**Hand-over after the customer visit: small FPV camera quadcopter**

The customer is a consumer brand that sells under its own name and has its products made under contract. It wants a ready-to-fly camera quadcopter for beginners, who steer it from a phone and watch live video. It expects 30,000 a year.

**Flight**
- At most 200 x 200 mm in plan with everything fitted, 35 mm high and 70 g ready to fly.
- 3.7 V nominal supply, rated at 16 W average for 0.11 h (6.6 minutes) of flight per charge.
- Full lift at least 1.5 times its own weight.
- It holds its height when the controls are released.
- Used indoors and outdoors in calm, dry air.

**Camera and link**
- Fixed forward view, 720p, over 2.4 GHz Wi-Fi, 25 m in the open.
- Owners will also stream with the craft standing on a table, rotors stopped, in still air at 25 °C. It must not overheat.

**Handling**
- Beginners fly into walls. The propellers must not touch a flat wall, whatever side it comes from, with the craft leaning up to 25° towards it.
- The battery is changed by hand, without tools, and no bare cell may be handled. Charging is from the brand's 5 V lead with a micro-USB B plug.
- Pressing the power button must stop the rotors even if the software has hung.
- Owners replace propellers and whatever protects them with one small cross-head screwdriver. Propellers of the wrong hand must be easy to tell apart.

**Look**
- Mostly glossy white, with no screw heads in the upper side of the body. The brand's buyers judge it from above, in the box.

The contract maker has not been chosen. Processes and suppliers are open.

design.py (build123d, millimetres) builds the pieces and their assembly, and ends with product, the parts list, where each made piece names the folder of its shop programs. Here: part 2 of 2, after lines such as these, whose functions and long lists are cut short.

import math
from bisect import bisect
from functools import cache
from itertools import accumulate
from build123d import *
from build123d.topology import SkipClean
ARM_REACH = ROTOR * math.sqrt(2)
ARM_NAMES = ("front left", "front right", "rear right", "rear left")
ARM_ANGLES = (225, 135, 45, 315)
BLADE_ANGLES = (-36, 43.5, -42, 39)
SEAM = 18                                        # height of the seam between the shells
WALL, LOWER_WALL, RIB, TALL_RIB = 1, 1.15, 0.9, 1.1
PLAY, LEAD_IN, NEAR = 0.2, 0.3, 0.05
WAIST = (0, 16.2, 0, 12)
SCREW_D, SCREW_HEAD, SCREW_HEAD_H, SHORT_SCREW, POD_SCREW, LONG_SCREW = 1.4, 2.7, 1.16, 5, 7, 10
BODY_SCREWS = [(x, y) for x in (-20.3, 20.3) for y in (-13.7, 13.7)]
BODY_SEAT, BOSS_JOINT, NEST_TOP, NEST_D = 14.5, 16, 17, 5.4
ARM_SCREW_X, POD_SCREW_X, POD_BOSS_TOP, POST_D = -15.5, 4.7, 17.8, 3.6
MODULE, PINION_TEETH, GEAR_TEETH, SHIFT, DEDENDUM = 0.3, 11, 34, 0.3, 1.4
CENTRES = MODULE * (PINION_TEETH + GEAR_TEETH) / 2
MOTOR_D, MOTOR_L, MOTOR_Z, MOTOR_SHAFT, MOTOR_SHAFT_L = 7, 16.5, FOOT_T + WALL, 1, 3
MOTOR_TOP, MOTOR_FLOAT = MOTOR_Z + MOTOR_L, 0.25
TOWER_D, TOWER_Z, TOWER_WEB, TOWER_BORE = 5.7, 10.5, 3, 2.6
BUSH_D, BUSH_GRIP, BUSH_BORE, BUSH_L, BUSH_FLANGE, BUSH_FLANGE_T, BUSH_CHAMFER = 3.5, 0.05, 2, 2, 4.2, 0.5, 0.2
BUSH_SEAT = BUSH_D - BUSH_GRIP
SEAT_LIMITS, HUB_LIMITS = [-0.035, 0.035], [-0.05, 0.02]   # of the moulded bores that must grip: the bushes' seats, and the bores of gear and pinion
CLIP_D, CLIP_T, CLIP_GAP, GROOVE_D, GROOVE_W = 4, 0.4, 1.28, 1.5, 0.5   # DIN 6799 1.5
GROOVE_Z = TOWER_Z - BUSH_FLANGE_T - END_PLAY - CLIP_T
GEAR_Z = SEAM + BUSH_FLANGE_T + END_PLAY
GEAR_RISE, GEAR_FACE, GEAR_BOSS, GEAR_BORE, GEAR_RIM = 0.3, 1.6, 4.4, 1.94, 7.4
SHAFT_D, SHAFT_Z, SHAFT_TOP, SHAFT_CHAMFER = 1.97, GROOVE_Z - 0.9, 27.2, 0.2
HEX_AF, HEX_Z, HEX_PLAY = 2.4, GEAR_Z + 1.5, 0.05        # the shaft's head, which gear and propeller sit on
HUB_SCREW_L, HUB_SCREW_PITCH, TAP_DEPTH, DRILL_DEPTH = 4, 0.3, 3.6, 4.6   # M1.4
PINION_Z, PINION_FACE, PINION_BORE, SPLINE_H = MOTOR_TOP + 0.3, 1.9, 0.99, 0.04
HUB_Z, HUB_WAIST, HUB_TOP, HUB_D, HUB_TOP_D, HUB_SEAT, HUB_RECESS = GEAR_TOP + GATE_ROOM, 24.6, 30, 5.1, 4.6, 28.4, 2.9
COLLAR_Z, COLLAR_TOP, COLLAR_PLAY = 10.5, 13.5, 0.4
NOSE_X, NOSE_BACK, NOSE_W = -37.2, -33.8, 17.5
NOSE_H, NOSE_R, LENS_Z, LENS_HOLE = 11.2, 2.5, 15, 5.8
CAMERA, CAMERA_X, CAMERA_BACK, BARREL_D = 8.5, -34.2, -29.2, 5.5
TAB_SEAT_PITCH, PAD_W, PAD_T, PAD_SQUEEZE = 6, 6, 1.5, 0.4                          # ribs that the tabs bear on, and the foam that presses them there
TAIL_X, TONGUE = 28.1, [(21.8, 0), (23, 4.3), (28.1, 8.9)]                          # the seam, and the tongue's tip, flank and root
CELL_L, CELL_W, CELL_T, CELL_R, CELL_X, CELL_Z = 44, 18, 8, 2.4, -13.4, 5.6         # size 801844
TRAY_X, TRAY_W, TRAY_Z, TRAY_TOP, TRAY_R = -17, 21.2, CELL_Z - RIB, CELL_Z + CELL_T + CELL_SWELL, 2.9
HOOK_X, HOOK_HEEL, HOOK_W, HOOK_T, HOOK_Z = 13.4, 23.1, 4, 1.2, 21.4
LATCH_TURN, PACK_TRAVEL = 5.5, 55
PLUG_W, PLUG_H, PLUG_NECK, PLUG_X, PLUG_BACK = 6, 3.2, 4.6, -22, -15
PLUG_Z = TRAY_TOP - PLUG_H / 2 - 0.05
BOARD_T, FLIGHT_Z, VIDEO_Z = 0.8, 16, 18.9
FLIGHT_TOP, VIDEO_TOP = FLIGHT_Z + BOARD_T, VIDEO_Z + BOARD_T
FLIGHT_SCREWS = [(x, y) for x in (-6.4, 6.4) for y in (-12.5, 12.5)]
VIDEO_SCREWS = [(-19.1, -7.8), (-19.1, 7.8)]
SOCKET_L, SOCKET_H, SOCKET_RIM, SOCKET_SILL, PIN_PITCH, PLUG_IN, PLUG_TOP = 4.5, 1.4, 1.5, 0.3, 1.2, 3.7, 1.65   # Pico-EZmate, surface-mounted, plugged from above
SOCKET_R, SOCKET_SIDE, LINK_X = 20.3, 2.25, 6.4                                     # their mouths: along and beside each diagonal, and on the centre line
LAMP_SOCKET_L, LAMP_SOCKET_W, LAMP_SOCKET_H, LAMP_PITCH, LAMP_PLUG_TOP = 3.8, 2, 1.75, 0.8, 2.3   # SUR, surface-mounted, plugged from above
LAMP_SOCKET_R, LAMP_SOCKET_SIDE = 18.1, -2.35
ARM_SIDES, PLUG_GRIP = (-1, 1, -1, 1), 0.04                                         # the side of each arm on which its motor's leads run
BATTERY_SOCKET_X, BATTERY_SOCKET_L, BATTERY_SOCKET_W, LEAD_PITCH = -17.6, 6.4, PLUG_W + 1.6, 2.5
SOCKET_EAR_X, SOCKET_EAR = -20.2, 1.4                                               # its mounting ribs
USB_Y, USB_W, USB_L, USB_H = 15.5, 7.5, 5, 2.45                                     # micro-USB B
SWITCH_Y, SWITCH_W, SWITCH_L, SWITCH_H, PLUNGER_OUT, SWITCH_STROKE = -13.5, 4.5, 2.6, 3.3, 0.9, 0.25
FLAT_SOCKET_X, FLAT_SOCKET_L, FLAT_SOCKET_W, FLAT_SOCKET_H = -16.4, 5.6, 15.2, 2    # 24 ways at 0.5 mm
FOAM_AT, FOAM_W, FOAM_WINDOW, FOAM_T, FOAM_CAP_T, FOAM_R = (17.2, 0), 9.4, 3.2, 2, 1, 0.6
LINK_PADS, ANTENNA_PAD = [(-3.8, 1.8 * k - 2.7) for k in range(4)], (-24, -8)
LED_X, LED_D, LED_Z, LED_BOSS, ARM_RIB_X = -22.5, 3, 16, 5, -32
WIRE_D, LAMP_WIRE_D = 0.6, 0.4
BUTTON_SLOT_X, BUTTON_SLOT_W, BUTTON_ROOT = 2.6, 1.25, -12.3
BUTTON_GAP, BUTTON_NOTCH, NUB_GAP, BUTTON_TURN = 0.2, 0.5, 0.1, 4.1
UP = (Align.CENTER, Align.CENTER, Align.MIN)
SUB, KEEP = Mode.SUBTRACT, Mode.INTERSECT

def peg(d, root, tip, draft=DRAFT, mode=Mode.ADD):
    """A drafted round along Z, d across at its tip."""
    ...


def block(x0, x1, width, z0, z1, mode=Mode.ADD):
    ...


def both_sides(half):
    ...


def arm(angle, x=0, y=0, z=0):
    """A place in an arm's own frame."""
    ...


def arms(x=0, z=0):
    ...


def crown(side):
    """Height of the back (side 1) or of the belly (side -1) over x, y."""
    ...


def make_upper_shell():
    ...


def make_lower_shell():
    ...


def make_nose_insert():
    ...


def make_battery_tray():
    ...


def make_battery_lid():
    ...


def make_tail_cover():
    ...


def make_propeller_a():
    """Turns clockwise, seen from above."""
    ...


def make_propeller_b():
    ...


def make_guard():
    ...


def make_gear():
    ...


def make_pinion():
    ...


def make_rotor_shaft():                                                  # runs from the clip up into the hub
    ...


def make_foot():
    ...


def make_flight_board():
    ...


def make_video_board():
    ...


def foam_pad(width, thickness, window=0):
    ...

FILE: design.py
def make_barometer_foam():
    """An open-cell frame round the sensor: no adhesive touches its port, and it breathes through the frame's sides."""
    return foam_pad(FOAM_W, FOAM_T, FOAM_WINDOW)


def make_foam_cap():
    """Keeps light and draught off the barometer, 1 mm above its lid."""
    return foam_pad(FOAM_W, FOAM_CAP_T)


def make_camera_pad():
    return foam_pad(PAD_W, PAD_T)


# ======================================================================== bought parts

def make_screw(length, point=(0.55, 1.1)):
    with BuildPart() as screw:
        with BuildSketch(Plane.XZ):
            Polygon((0, -length), (SCREW_D / 2 - point[0], -length), (SCREW_D / 2, point[1] - length), (SCREW_D / 2, 0), (SCREW_HEAD / 2, 0), (SCREW_HEAD / 2, 0.65), (0.95, SCREW_HEAD_H), (0, SCREW_HEAD_H), align=None)
        revolve(axis=Axis.Z)
        with PolarLocations(0, 2, angular_range=180):                    # cross recess
            block(-0.8, 0.8, 0.35, 0.45, SCREW_HEAD_H, SUB)
    return screw.part


def make_bush():
    with BuildPart() as bush:
        peg(BUSH_D, -BUSH_L, 0, 0)
        chamfer(bush.edges().group_by(Axis.Z)[0], BUSH_CHAMFER)
        peg(BUSH_FLANGE, 0, BUSH_FLANGE_T, 0)
        Hole(BUSH_BORE / 2)
    return bush.part


def make_clip():                                                         # opens toward -X
    with BuildPart() as clip:
        peg(CLIP_D, 0, CLIP_T, 0)
        Hole(GROOVE_D / 2)
        block(-CLIP_D, 0, CLIP_GAP, 0, CLIP_T, SUB)
    return clip.part


def make_motor():
    with BuildPart() as can:
        Cylinder(MOTOR_D / 2, MOTOR_L, align=UP)
        chamfer(can.edges().filter_by(GeomType.CIRCLE), 0.25)
        block(-MOTOR_D / 2 - 0.7, -MOTOR_D / 2 + 0.2, 1.1, 0.6, 1.4)     # where the two leads leave the end cap
        peg(MOTOR_SHAFT + 0.04, 2, MOTOR_L, 0, SUB)
    return can.part


def make_motor_shaft():
    with BuildPart() as shaft:
        peg(MOTOR_SHAFT, 2.05, MOTOR_L + MOTOR_SHAFT_L, 0)
        chamfer(shaft.edges().group_by(Axis.Z)[-1], 0.1)
        with PolarLocations(MOTOR_SHAFT / 2, 8):                         # straight knurl, which bites into the pinion
            block(-0.1, SPLINE_H, 0.08, PINION_Z - MOTOR_Z + 0.2, PINION_Z - MOTOR_Z + PINION_FACE - 0.2)
    return shaft.part


def make_light():                                                        # 3 mm lamp with cropped leads, looking down
    with BuildPart() as lamp:
        peg(LED_D, 0, -4.2, 0)
        fillet(lamp.edges().group_by(Axis.Z)[0], LED_D / 2 - 0.05)
        peg(3.8, 0, 1, 0)
        with GridLocations(0, 2.54, 1, 2):
            block(-0.25, 0.25, 0.5, 1, 3)
    return lamp.part


def make_camera():                                                       # looks along +Z
    front = CAMERA_X - NOSE_X - 0.4
    with BuildPart() as camera:
        block(-CAMERA / 2, CAMERA / 2, CAMERA, 0, CAMERA_X - CAMERA_BACK)
        peg(BARREL_D, 0, front, 0)
        peg(1.8, front, front - 0.4, 55, SUB)
    return camera.part


def make_cell():
    with BuildPart() as cell:
        block(0, CELL_L, CELL_W, 0, CELL_T)
        fillet(cell.edges().filter_by(Axis.X), CELL_R)
        fillet(cell.faces().sort_by(Axis.X)[-1].edges(), 1)
    return cell.part


def make_battery_plug():
    with BuildPart() as plug:
        block(PLUG_X, PLUG_BACK, PLUG_W, -PLUG_H / 2, PLUG_H / 2)
        chamfer(plug.faces().sort_by(Axis.X)[0].edges(), 0.4)
        with GridLocations(0, PLUG_NECK + 2, 1, 2):                      # grooves for the tray's wall
            block(TRAY_X - 0.05, TRAY_X + RIB + 0.1, 2, -PLUG_H, PLUG_H, SUB)
        block(PLUG_X, TRAY_X - 0.05, 1.2, -PLUG_H / 2, 0.5 - PLUG_H / 2, SUB)   # keyway
    return plug.part


def make_battery_socket():                                               # hangs under the flight board
    with BuildPart() as socket:
        block(BATTERY_SOCKET_X - BATTERY_SOCKET_L, BATTERY_SOCKET_X, BATTERY_SOCKET_W, PLUG_Z - PLUG_H / 2 - 0.8, FLIGHT_Z)
        block(SOCKET_EAR_X - WALL, SOCKET_EAR_X, BATTERY_SOCKET_W + 2 * SOCKET_EAR, PLUG_Z - PLUG_H / 2 - 0.8, FLIGHT_Z)
        block(PLUG_X - 0.4, BATTERY_SOCKET_X, PLUG_W + 0.1, PLUG_Z - PLUG_H / 2 - 0.05, PLUG_Z + PLUG_H / 2 + 0.05, SUB)
        chamfer(socket.faces().sort_by(Axis.X)[-1].inner_wires()[0].edges(), 0.4)
        block(PLUG_X - 0.4, BATTERY_SOCKET_X - 1, 1, PLUG_Z - PLUG_H / 2 - 0.05, PLUG_Z - PLUG_H / 2 + 0.4)   # key
    return socket.part


def make_socket(ways=2):                                                 # the leads leave it at the origin, toward +X
    width = (ways - 1) * PIN_PITCH + 2 * SOCKET_RIM
    with BuildPart() as socket:
        block(-SOCKET_L, 0, width, 0, SOCKET_H)
        block(-PLUG_IN, -SOCKET_SILL, width - 1, 0.3, SOCKET_H, SUB)
        with GridLocations(0, PIN_PITCH, 1, ways):                       # a notch for each lead
            block(-SOCKET_SILL, 0, WIRE_D + 0.1, 0.65, SOCKET_H, SUB)
        block(-PLUG_IN - 0.4, -PLUG_IN, 0.9, 0.3, SOCKET_H, SUB)         # keyway
    return socket.part


def make_plug(ways=2):
    with BuildPart() as plug:
        block(-PLUG_IN, -SOCKET_SILL, (ways - 1) * PIN_PITCH + 2 * SOCKET_RIM - 1 + PLUG_GRIP, 0.3, PLUG_TOP)
        chamfer(plug.edges().group_by(Axis.Z)[0].filter_by(Axis.X), PLAY)
        block(-PLUG_IN - 0.3, -PLUG_IN, 0.8, 0.3, PLUG_TOP)              # key
    return plug.part


def make_lamp_socket():
    with BuildPart() as socket:
        block(-LAMP_SOCKET_L / 2, LAMP_SOCKET_L / 2, LAMP_SOCKET_W, 0, LAMP_SOCKET_H)
        block(0.6 - LAMP_SOCKET_L / 2, LAMP_SOCKET_L / 2 - 0.6, LAMP_SOCKET_W - 0.7, 0.4, LAMP_SOCKET_H, SUB)
        block(0, LAMP_SOCKET_L / 2 - 0.3, 0.6, 0.4, LAMP_SOCKET_H, SUB)  # keyway
    return socket.part


def make_lamp_plug():
    with BuildPart() as plug:
        block(0.6 - LAMP_SOCKET_L / 2, LAMP_SOCKET_L / 2 - 0.6, LAMP_SOCKET_W - 0.7 + PLUG_GRIP, 0.4, LAMP_PLUG_TOP)
        chamfer(plug.edges().group_by(Axis.Z)[0].filter_by(Axis.X), PLAY)
        block(0, LAMP_SOCKET_L / 2 - 0.35, 0.5, 0.6, LAMP_PLUG_TOP)      # key
    return plug.part


def make_usb_socket():                                                   # micro-USB B: the mouth is 6.9 x 1.85, and faces +Y
    with BuildPart() as socket:
        with BuildSketch(Plane.XZ):
            Polygon(*[(y, z) for z, y in both_sides([(0, USB_W / 2 - 0.9), (0.9, USB_W / 2), (USB_H, USB_W / 2)])], align=None)
        extrude(amount=USB_L)
        with BuildSketch(Plane.XZ):
            Polygon(*[(y, z) for z, y in both_sides([(0.3, 2.7), (1.05, 3.45), (2.15, 3.45)])], align=None)
            with Locations((0, 1.55)):
                Rectangle(5, 0.6, mode=SUB)
        extrude(amount=3.5, mode=SUB)
    return socket.part


def make_switch():                                                       # side push, toward +X
    with BuildPart() as switch:
        block(0, SWITCH_L, SWITCH_W, 0, SWITCH_H)
        block(0, 1 + SWITCH_STROKE, 2.06, SWITCH_H / 2 - 0.63, SWITCH_H / 2 + 0.63, SUB)
    return switch.part


def make_plunger():
    with BuildPart() as plunger:
        block(-PLUNGER_OUT, 1, 2, SWITCH_H / 2 - 0.6, SWITCH_H / 2 + 0.6)
    return plunger.part


def make_flat_socket():
    with BuildPart() as socket:
        block(0, FLAT_SOCKET_L, FLAT_SOCKET_W, 0, FLAT_SOCKET_H)
        block(0, 3, 12.6, 0.7, 1.1, SUB)
    return socket.part


# ======================================================================== assembly

def rotor_place(k, z=0):
    return Location(arm(ARM_ANGLES[k], z=z).position, BLADE_ANGLES[k])


def pinion_place(k):
    """Turned so that it meshes with its gear."""
    past_mesh = BLADE_ANGLES[k] - ARM_ANGLES[k] - 180
    return arm(ARM_ANGLES[k], -CENTRES, 0, PINION_Z) * Rot(0, 0, (180 - past_mesh * GEAR_TEETH) / PINION_TEETH)


SOCKET_PLACES = [arm(angle, SOCKET_R - ARM_REACH, side * SOCKET_SIDE, FLIGHT_TOP) for angle, side in zip(ARM_ANGLES, ARM_SIDES)]
LAMP_PLACES = [arm(angle, LAMP_SOCKET_R - ARM_REACH, side * LAMP_SOCKET_SIDE, FLIGHT_TOP) for angle, side in zip(ARM_ANGLES, ARM_SIDES)]
LINK_PLACE = Location((LINK_X, 0, FLIGHT_TOP), 180)
SWITCH_PLACE = Location((0, SWITCH_Y, FLIGHT_TOP), 90)
OVER = Rot(180, 0, 0)

if __name__ == "__main__":
    short_screw, long_screw, motor, motor_shaft = make_screw(SHORT_SCREW), make_screw(LONG_SCREW), make_motor(), make_motor_shaft()
    gear, pinion, shaft, bush, foot, lamp = make_gear(), make_pinion(), make_rotor_shaft(), make_bush(), make_foot(), make_light()
    propeller_b, socket, plug, lamp_socket, lamp_plug = make_propeller_b(), make_socket(), make_plug(), make_lamp_socket(), make_lamp_plug()
    pod_screw, hub_screw, clip = make_screw(POD_SCREW), make_screw(HUB_SCREW_L, (0.15, 0.15)), make_clip()
    assembly = Compound(children=[
        Location() * make_lower_shell(),  # Lower shell-1
        Location() * make_upper_shell(),  # Upper shell-1
        Location() * make_nose_insert(),  # Nose insert-1
        *[place * make_guard() for place in arms()],  # Guard
        *[place * foot for place in arms(-CENTRES)],  # Foot
        *[place * bush for place in arms(z=SEAM) + [p * OVER for p in arms(z=TOWER_Z)]],  # Bush
        *[place * motor for place in arms(-CENTRES, MOTOR_Z)[0::2]],  # Motor A
        *[place * motor for place in arms(-CENTRES, MOTOR_Z)[1::2]],  # Motor B
        *[place * motor_shaft for place in arms(-CENTRES, MOTOR_Z)[0::2]],  # Motor A shaft
        *[place * motor_shaft for place in arms(-CENTRES, MOTOR_Z)[1::2]],  # Motor B shaft
        *[pinion_place(k) * pinion for k in range(4)],  # Pinion
        *[rotor_place(k) * shaft for k in range(4)],  # Rotor shaft
        *[place * clip for place in arms(z=GROOVE_Z)],  # Shaft clip
        *[rotor_place(k) * gear for k in range(4)],  # Gear
        *[rotor_place(k) * make_propeller_a() for k in (0, 2)],  # Propeller A
        *[rotor_place(k) * propeller_b for k in (1, 3)],  # Propeller B
        *[rotor_place(k, HUB_SEAT) * hub_screw for k in range(4)],  # Propeller screw
        *[Pos(x, y, BODY_SEAT) * OVER * short_screw for x, y in BODY_SCREWS],  # Body screw
        *[place * OVER * long_screw for place in arms(ARM_SCREW_X, COLLAR_Z)],  # Arm screw
        *[place * OVER * pod_screw for place in arms(POD_SCREW_X, COLLAR_Z)],  # Pod screw
        *[place * lamp for place in arms(LED_X, LED_Z)[:2]],  # Front light
        *[place * lamp for place in arms(LED_X, LED_Z)[2:]],  # Rear light
        Pos(0, 0, FLIGHT_Z) * make_flight_board(),  # Flight board-1
        Pos(0, 0, VIDEO_Z) * make_video_board(),  # Video board-1
        *[Pos(x, y, z) * short_screw for places, z in ((FLIGHT_SCREWS, FLIGHT_TOP), (VIDEO_SCREWS, VIDEO_TOP)) for x, y in places],  # Board screw
        *[place * socket for place in SOCKET_PLACES],  # Socket
        *[place * plug for place in SOCKET_PLACES],  # Plug
        *[place * lamp_socket for place in LAMP_PLACES],  # Lamp socket
        *[place * lamp_plug for place in LAMP_PLACES],  # Lamp plug
        LINK_PLACE * make_socket(4),  # Link socket-1
        LINK_PLACE * make_plug(4),  # Link plug-1
        Pos(0, USB_Y, FLIGHT_TOP) * make_usb_socket(),  # USB socket-1
        SWITCH_PLACE * make_switch(),  # Power switch-1
        SWITCH_PLACE * make_plunger(),  # Switch plunger-1
        Pos(*FOAM_AT, FLIGHT_TOP) * make_barometer_foam(),  # Barometer foam-1
        Pos(*FOAM_AT, FLIGHT_TOP + FOAM_T) * make_foam_cap(),  # Foam cap-1
        Pos(FLAT_SOCKET_X, 0, VIDEO_TOP) * make_flat_socket(),  # Flat cable socket-1
        Pos(CAMERA_X, 0, LENS_Z) * Rot(0, -90, 0) * make_camera(),  # Camera-1
        Pos(CAMERA_BACK, 0, LENS_Z) * Rot(0, 90, 0) * make_camera_pad(),  # Camera pad-1
        Location() * make_battery_socket(),  # Battery socket-1
        Location() * make_battery_tray(),  # Battery tray-1
        Location() * make_battery_lid(),  # Battery lid-1
        Location() * make_tail_cover(),  # Tail cover-1
        Pos(CELL_X, 0, CELL_Z) * make_cell(),  # Cell-1
        Pos(0, 0, PLUG_Z) * make_battery_plug(),  # Battery plug-1
    ])

    ROTORS = [f"{name} rotor" for name in ARM_NAMES]
    MOTORS = [f"{name} motor" for name in ARM_NAMES]
    hand = lambda piece, k: f"{piece.format('AB'[k % 2])}-{k // 2 + 1}"              # A turns clockwise, B anticlockwise
    lights = ["Front light-1", "Front light-2", "Rear light-1", "Rear light-2"]
    copies = lambda piece, count, first=1: [f"{piece}-{first + k}" for k in range(count)]
    SOCKETS, PLUGS = (copies(kind.capitalize(), 4) + copies(f"Lamp {kind}", 4) + [f"Link {kind}-1"] for kind in ("socket", "plug"))
    at = lambda place, *point: list((place * Pos(*point)).position)
    outward = lambda k: [math.cos(math.radians(ARM_ANGLES[k])), math.sin(math.radians(ARM_ANGLES[k])), 0]
    put = lambda names, way, travel: {"put": names, "from": way, "travel": travel}
    wire = lambda colour, points, body="frame", d=WIRE_D: {"d": d, "finish": f"{colour} plastic", "through": [[body, list(point), list(way)] for point, way in points]}
    ABOVE, BELOW, AHEAD, BEHIND = [0, 0, 1], [0, 0, -1], [-1, 0, 0], [1, 0, 0]
    PIN_Z = FLIGHT_TOP + 1

    def arm_wires(k):
        """Two leads to the motor, one over the other inside the lip and down the channel, and two to the lamp; each plus lies on pin 1."""
        place, out, side = arm(ARM_ANGLES[k]), outward(k), ARM_SIDES[k]
        channel = -CENTRES - MOTOR_D / 2 - 0.45
        for way, colour in zip((-side, side), (("white", "black"), ("red", "blue"))[k % 2]):
            z, dive = SEAM - 0.1 + way * 0.35, (Rot(0, 0, ARM_ANGLES[k]) * Pos(0.7, -side * 0.6, -0.4)).position
            yield wire(colour, [(at(SOCKET_PLACES[k], -SOCKET_SILL, side * way * PIN_PITCH / 2, PIN_Z - FLIGHT_TOP), out), (at(place, SOCKET_R + 4 - ARM_REACH, side * (1.9 + way * 0.35), z), out),
                                (at(place, LED_X, side * 2.4, z), out), (at(place, ARM_SCREW_X - 0.3, side * 2.4, z), out), (at(place, ARM_SCREW_X + 3, side * 1.3, z - 0.5), dive),
                                (at(place, channel, side * way * 0.33, SEAM - 4), BELOW), (at(place, channel, side * way * 0.33, MOTOR_Z + 1.4), BELOW)])
        for way, colour in ((-1, "orange"), (1, "grey")):
            yield wire(colour, [(at(LAMP_PLACES[k], way * LAMP_PITCH / 2, 0, LAMP_PLUG_TOP), ABOVE), (at(LAMP_PLACES[k], 1.9, side * way * 0.25, LAMP_PLUG_TOP + 1.3), out),
                                (at(place, LED_X - 4, side * (way * 0.8 - 0.4), LED_Z + 3), out), (at(place, LED_X - 0.25, side * way * 1.27, LED_Z + 2.6), out)], d=LAMP_WIRE_D)

    def link_wires():
        for k, (colour, (x, y)) in enumerate(zip(("red", "black", "yellow", "white"), LINK_PADS)):
            pin = (k - 1.5) * PIN_PITCH
            yield wire(colour, [((LINK_X + SOCKET_SILL, pin, PIN_Z), AHEAD), ((x + 2.3, y, VIDEO_TOP + 2.3), AHEAD), ((x, y, VIDEO_TOP), BELOW)])

    ANTENNA = [((*ANTENNA_PAD, VIDEO_TOP), ABOVE), ((ANTENNA_PAD[0] + 2.5, ANTENNA_PAD[1], VIDEO_TOP + 2.4), BEHIND), ((ANTENNA_PAD[0] + 12, ANTENNA_PAD[1], VIDEO_TOP + 2.8), BEHIND),
               ((ANTENNA_PAD[0] + 29, ANTENNA_PAD[1], VIDEO_TOP + 2.8), BEHIND)]
    FLAT_CABLE = [((CAMERA_BACK - 0.3, 0, LENS_Z + CAMERA / 2), ABOVE), ((CAMERA_BACK + 3, 0, VIDEO_TOP + 2.1), BEHIND), ((FLAT_SOCKET_X - 6, 0, VIDEO_TOP + 2.1), BEHIND),   # bowed over the processor, straight along its stiffener
                  ((FLAT_SOCKET_X - 2.5, 0, VIDEO_TOP + 0.9), BEHIND), ((FLAT_SOCKET_X + 2.9, 0, VIDEO_TOP + 0.9), BEHIND)]
    BUTTON_TOP = crown(1)(0, BUTTON_ROOT) - WALL / 2
    white, moulded = "white plastic", lambda folder, material, finish: {"folder": folder, "material": material, "finish": finish}
    bought = lambda name, finish, grams, material="PA6": {"bought": name, "finish": finish, "material": material, "grams": grams}
    coreless = lambda way, grams: bought(f"coreless motor 7 x 16 mm, 3.7 V 6.5 W, 19000 rpm/V, knurled 1 mm shaft, {way}", "steel", grams, "steel DC01")
    SHORT, MIDDLE, LONG = ({"bought": f"TAPPING {SCREW_D}x{length}", "finish": "steel"} for length in (SHORT_SCREW, POD_SCREW, LONG_SCREW))
    thread = lambda male, z0, z1: [{"male": male, "d": SCREW_D, "pitch": HUB_SCREW_PITCH, "from": [0, 0, z0], "to": [0, 0, z1]}]
    foam = lambda folder: {"folder": folder, "material": "foam", "finish": "black foam"}
    TACT = "side-push tact switch 4.5 x 3.3 mm, 12 V 50 mA"

    product = {
        "name": "Wi-Fi camera quadcopter",
        "yearly": 30000,
        "pieces": {
            "Lower shell": moulded("lower_shell", "ABS", white),
            "Upper shell": moulded("upper_shell", "ABS", white),
            "Nose insert": moulded("nose_insert", "ABS", "black plastic"),
            "Battery tray": moulded("battery_tray", "ABS", white),
            "Battery lid": moulded("battery_lid", "ABS", white),
            "Tail cover": moulded("tail_cover", "ABS", white),
            "Guard": moulded("guard", "PP", white),
            "Propeller A": moulded("propeller_a", "PP", white),
            "Propeller B": moulded("propeller_b", "PP", white),
            "Gear": moulded("gear", "acetal (POM)", "black plastic"),
            "Pinion": moulded("pinion", "PA6", white),
            "Rotor shaft": {"folder": "rotor_shaft", "material": "stainless steel 304", "finish": "stainless steel", "threads": thread(False, SHAFT_TOP, SHAFT_TOP - TAP_DEPTH)},
            "Shaft clip": {"bought": f"DIN6799 {GROOVE_D}", "finish": "blackened steel", "flexible": True},
            "Bush": bought("sintered bronze flange bush 2 x 3.5 x 2.5, oil-filled", "bronze", 0.12, "sintered bronze"),
            "Foot": {"folder": "foot", "material": "rubber EPDM", "finish": "light grey rubber"},
            "Barometer foam": foam("barometer_foam"), "Foam cap": foam("foam_cap"), "Camera pad": foam("camera_pad"),
            "Flight board": {"folder": "flight_board", "material": "FR4", "finish": "green plastic"},
            "Video board": {"folder": "video_board", "material": "FR4", "finish": "green plastic"},
            "Motor A": coreless("anticlockwise", 2.8), "Motor A shaft": coreless("anticlockwise", 0.12),
            "Motor B": coreless("clockwise", 2.8), "Motor B shaft": coreless("clockwise", 0.12),
            "Propeller screw": {**bought("pan head screw M1.4 x 4, cross recess, with locking patch", "steel", 0.08, "cold-heading steel C10C"), "threads": thread(True, 0, -HUB_SCREW_L)},
            "Body screw": SHORT, "Board screw": SHORT, "Pod screw": MIDDLE, "Arm screw": LONG,
            "Front light": bought("LED 3 mm white, 3 V 5 mA, leads cropped", "clear", 0.1, "acrylic"),
            "Rear light": bought("LED 3 mm red, 2 V 5 mA, leads cropped", "red plastic", 0.1, "acrylic"),
            "Socket": bought("Pico-EZmate 1.2 mm SMD socket, 2 ways, 2.5 A", "black plastic", 0.04),
            "Plug": bought("Pico-EZmate 1.2 mm crimp plug, 2 ways, 2.5 A", "black plastic", 0.03),
            "Lamp socket": bought("SUR 0.8 mm SMD socket, 2 ways, 0.5 A", "#e8e0c8 plastic", 0.02),
            "Lamp plug": bought("SUR 0.8 mm plug, 2 ways, 0.5 A", white, 0.01),
            "Link socket": bought("Pico-EZmate 1.2 mm SMD socket, 4 ways, 2 A", "black plastic", 0.06),
            "Link plug": bought("Pico-EZmate 1.2 mm crimp plug, 4 ways, 2 A", "black plastic", 0.05),
            "USB socket": bought("micro-USB B socket, 5 V 1 A", "steel", 0.2, "stainless steel 304"),
            "Power switch": bought(TACT, "steel", 0.08), "Switch plunger": bought(TACT, "black plastic", 0.02),
            "Flat cable socket": bought("FPC socket, 24 ways at 0.5 mm", "#e8e0c8 plastic", 0.2),
            "Camera": bought("camera module OV2640 with JPEG encoder, 720p, 8.5 mm square, fixed lens, 18 mm flat cable, 2.8 V 0.14 W", "black plastic", 0.6),
            "Battery socket": bought("blade battery socket, 2 ways, right-angle, with mounting ribs, 10 A", "black plastic", 0.3),
            "Battery plug": bought("blade battery plug, 2 ways, keyed, 10 A", "black plastic", 0.25),
            "Cell": bought("lithium-polymer pouch cell 3.7 V 520 mAh 25C, 8 x 18 x 44, with protection board and thermistor", "aluminium", 13, "aluminium 1050-H14"),
        },
        "bodies": {
            "frame": ["Lower shell-1"],
            "battery": ["Battery tray-1", "Battery lid-1", "Tail cover-1", "Cell-1", "Battery plug-1"],
            "plunger": ["Switch plunger-1"],
            **{ROTORS[k]: [hand("Propeller {}", k), f"Gear-{k + 1}", f"Rotor shaft-{k + 1}", f"Shaft clip-{k + 1}", f"Propeller screw-{k + 1}"] for k in range(4)},
            **{MOTORS[k]: [hand("Motor {} shaft", k), f"Pinion-{k + 1}"] for k in range(4)},
        },
        "joins": [
            *[[name, "Lower shell-1", "press"] for name in copies("Bush", 8) + [hand("Motor {}", k) for k in range(4)]],
            *[[name, "Lower shell-1", "glue"] for name in copies("Foot", 4) + lights],   # the feet are self-adhesive; hot melt holds the lamps
            *[[f"Pinion-{k + 1}", hand("Motor {} shaft", k), "press"] for k in range(4)],
            *[[f"Gear-{k + 1}", f"Rotor shaft-{k + 1}", "press"] for k in range(4)],
            *[[f"Shaft clip-{k + 1}", f"Rotor shaft-{k + 1}", "snap"] for k in range(4)],
            *[[name, "Flight board-1", "solder"] for name in SOCKETS + ["USB socket-1", "Power switch-1", "Battery socket-1"]],
            *[[*pair, "press"] for pair in zip(PLUGS, SOCKETS)],   # a friction lock, undone by hand
            ["Flat cable socket-1", "Video board-1", "solder"],
            ["Barometer foam-1", "Flight board-1", "glue"], ["Foam cap-1", "Barometer foam-1", "glue"], ["Camera pad-1", "Camera-1", "glue"],   # self-adhesive
            ["Cell-1", "Battery tray-1", "glue"],   # transfer tape
            ["Battery lid-1", "Battery tray-1", "glue"], ["Tail cover-1", "Battery tray-1", "glue"],   # solvent cement; lips and lugs take the shear
        ],
        "joints": [
            *[{"name": ROTORS[k], "type": "hinge", "on": "frame", "moves": ROTORS[k], "at": at(arm(ARM_ANGLES[k]), 0, 0, SEAM), "axis": ABOVE} for k in range(4)],
            *[{"name": MOTORS[k], "type": "hinge", "on": "frame", "moves": MOTORS[k], "at": at(arm(ARM_ANGLES[k]), -CENTRES, 0, MOTOR_TOP), "axis": ABOVE} for k in range(4)],
            {"name": "battery", "type": "slide", "on": "frame", "moves": "battery", "at": [0, 0, CELL_Z + CELL_T / 2], "axis": BEHIND, "range": [0, PACK_TRAVEL], "comes_out": True,
             "after": {"latch": LATCH_TURN}, "holds_by": ["latch", "Upper shell-1"]},
            {"name": "plunger", "type": "slide", "on": "frame", "moves": "plunger", "at": [0, SWITCH_Y, FLIGHT_TOP + SWITCH_H / 2], "axis": [0, 1, 0], "range": [0, SWITCH_STROKE]},
        ],
        "limbs": [
            {"name": "latch", "of": "Tail cover-1", "box": [[HOOK_X - 1, -10, HOOK_Z - 1], [TAIL_X - 0.1, 10, 26]], "at": [TAIL_X, 0, crown(1)(TAIL_X, 0) - WALL / 2], "axis": [0, -1, 0], "range": [0, LATCH_TURN]},
            {"name": "button", "of": "Upper shell-1", "box": [[-BUTTON_SLOT_X, -WAIST[1] - 1, SEAM + BUTTON_GAP / 2], [BUTTON_SLOT_X, BUTTON_ROOT - 0.6, 25]], "at": [0, BUTTON_ROOT, BUTTON_TOP], "axis": BEHIND, "range": [0, BUTTON_TURN]},
        ],
        "followers": [{"joint": "plunger", "between": ["Switch plunger-1", "button"], "toward": -1}],
        "couples": [{"follows": MOTORS[k], "drive": ROTORS[k], "ratio": -GEAR_TEETH / PINION_TEETH, "between": [f"Pinion-{k + 1}", f"Gear-{k + 1}"]} for k in range(4)],
        # Each propeller lifts 16 g at 10,000 rpm and 1.1 mN m (hover, 1 A), 22 g at 1.5 mN m (1.25 A, which the slotted cup cools for a whole flight),
        # and 32 g at 14,000 rpm and 2.2 mN m (1.8 A). That takes 3.2 V, which is what the cell gives under four such loads.
        "drives": [{"joint": ROTORS[k], "by": [hand("Motor {}", k), hand("Motor {} shaft", k)], "rated": 0.0015, "peak": 0.0022, "speed": 14000 * 6} for k in range(4)],
        "tools": [{"on": "Camera-1", "at": [NOSE_X, 0, LENS_Z], "payload_kg": 0}],
        "balances": True,
        # VBAT, 3.7 V, 2.5 A in still hover, 4.5 A in brisk flight, 7.8 A at most: cell, two leads, battery plug and socket, flight board J1.
        # The cell's own protection board is the fuse: it opens on a short, on over- and under-voltage, and by its thermistor.
        # Motors, 1.8 A each: Q1 to Q4 (5 A) with flyback diodes, sockets J2 to J5 (2.5 A, plus on pin 1), two leads (28 AWG) in each arm. No brakes, encoders or fans.
        # U1 reads each motor's current at its own shunt, R17 to R20, through the amplifiers U6 to U9, holds it to 1.8 A, and drops all gates if a rotor stays at that limit on a low duty (blocked).
        # Lamps, 5 mA each: VBAT through a resistor, switched by Q5, sockets J8 to J11 (plus on pin 1), two leads (32 AWG) in each arm.
        # +3V3, 40 mA, from U4: controller U1, inertial sensor U2 and barometer U3 on I2C, which work down to 2.4 V.
        # Stop: the power button holds U1 in reset, so the gates' pull-downs cut the motors whatever its program does; each press toggles on and off.
        # VVID, 3.7 V, 0.3 A (0.6 A in bursts on a low cell): VBAT through Q6, socket J6 and the four-wire link with the serial line, to the video board.
        # VVID also feeds the amplifiers, which work down to 2.7 V. It is live whenever the motors may run; with the craft off it is dead, and the cell gives 0.04 mA.
        # Video board: step-up U5 holds 3.6 V, 0.6 A, down to a cell of 2.4 V; behind it U2 gives the Wi-Fi processor 3.3 V, and U3 and U4 the camera 2.8 V and 1.2 V, by the flat cable.
        # VBUS, 5 V, 0.26 A: USB socket J7 to the charger U5.
        "cables": [
            *[cable for k in range(4) for cable in arm_wires(k)], *link_wires(),
            wire("grey", ANTENNA), wire("#c87a20", FLAT_CABLE, d=0.2),   # the flat cable is 12.5 wide
            *[wire(colour, [((CELL_X, y, PLUG_Z), AHEAD), ((PLUG_BACK, y, PLUG_Z), AHEAD)], "battery", 1.2) for colour, y in (("red", LEAD_PITCH / 2), ("black", -LEAD_PITCH / 2))],
        ],

        "order": [
            {"put": ["Lower shell-1"]},
            put(copies("Bush", 4), ABOVE, 6), put(copies("Bush", 4, 5), BELOW, 14), put(copies("Foot", 4), BELOW, 4),
            *[step for k in range(4) for step in (
                {"group": MOTORS[k], "steps": [{"put": [hand("Motor {}", k), hand("Motor {} shaft", k)]}, put([f"Pinion-{k + 1}"], ABOVE, 5)]},
                put([f"@{MOTORS[k]}"], ABOVE, 20))],
            *[step for k in range(4) for step in (   # with its clip off, gear and shaft lift out again and free the motor
                {"group": ROTORS[k], "steps": [{"put": [f"Rotor shaft-{k + 1}"]}, put([f"Gear-{k + 1}"], BELOW, 15)]},
                put([f"@{ROTORS[k]}"], ABOVE, 15), put([f"Shaft clip-{k + 1}"], outward(k), 10))],
            put(lights, ABOVE, 10),
            {"group": "flight controller", "steps": [
                {"put": ["Flight board-1"]}, put(SOCKETS + ["USB socket-1", "Barometer foam-1"], ABOVE, 6), put(["Foam cap-1"], ABOVE, 4),
                put(["Power switch-1", "Switch plunger-1"], ABOVE, 6), put(["Battery socket-1"], BELOW, 6)]},
            put(["@flight controller"], ABOVE, 14), put(copies("Board screw", 4), ABOVE, 10), put(PLUGS[:-1], ABOVE, 8),
            {"group": "nose", "steps": [{"put": ["Nose insert-1"]}, put(["Camera-1"], BEHIND, 8), put(["Camera pad-1"], BEHIND, 4)]},
            put(["@nose"], ABOVE, 16),
            {"group": "video unit", "steps": [{"put": ["Video board-1"]}, put(["Flat cable socket-1"], ABOVE, 5)]},
            put(["@video unit"], ABOVE, 16), put(copies("Board screw", 2, 5), ABOVE, 10), put(PLUGS[-1:], ABOVE, 8),   # then the flat cable is latched in
            put(["Upper shell-1"], ABOVE, 16), put(copies("Body screw", 4), BELOW, 22),
            put(copies("Guard", 4), BELOW, 20), put(copies("Arm screw", 4) + copies("Pod screw", 4), BELOW, 22),
            put([hand("Propeller {}", k) for k in range(4)], ABOVE, 8), put(copies("Propeller screw", 4), ABOVE, 8),
            {"group": "battery pack", "steps": [{"put": ["Battery tray-1"]}, put(["Cell-1", "Battery plug-1"], ABOVE, 15), put(["Battery lid-1"], ABOVE, 8), put(["Tail cover-1"], ABOVE, 8)]},
            put(["@battery pack"], BEHIND, PACK_TRAVEL),
        ],
        "show": [
            {"move": {"latch": LATCH_TURN}, "seconds": 0.3}, {"move": {"battery": 30}, "seconds": 0.7}, {"move": {"battery": 0}, "seconds": 0.7}, {"move": {"latch": 0}, "seconds": 0.2},
            {"move": {"button": BUTTON_TURN}, "seconds": 0.3}, {"move": {"button": 0}, "light": True, "seconds": 0.3},
            {"move": {ROTORS[k]: (-2160, 2160)[k % 2] for k in range(4)}, "seconds": 4, "steady": True},
        ],
        "tolerances": {
            "Lower shell": {"features": [{"at": at(place, 0, 0, z), "d": BUSH_SEAT, "size": SEAT_LIMITS} for place in arms() for z in (SEAM - BUSH_L / 2, TOWER_Z + BUSH_L / 2)]},
            "Gear": {"features": [{"at": [0, 0, (GEAR_Z + HEX_Z) / 2], "d": GEAR_BORE, "size": HUB_LIMITS}]},
            "Pinion": {"features": [{"at": [0, 0, PINION_FACE / 2], "d": PINION_BORE, "size": HUB_LIMITS}]},
        },
        "spec": {"size": [173, 173, 30], "grams": 58, "volts": 3.7, "watts": 16, "run_hours": 0.11},
    }
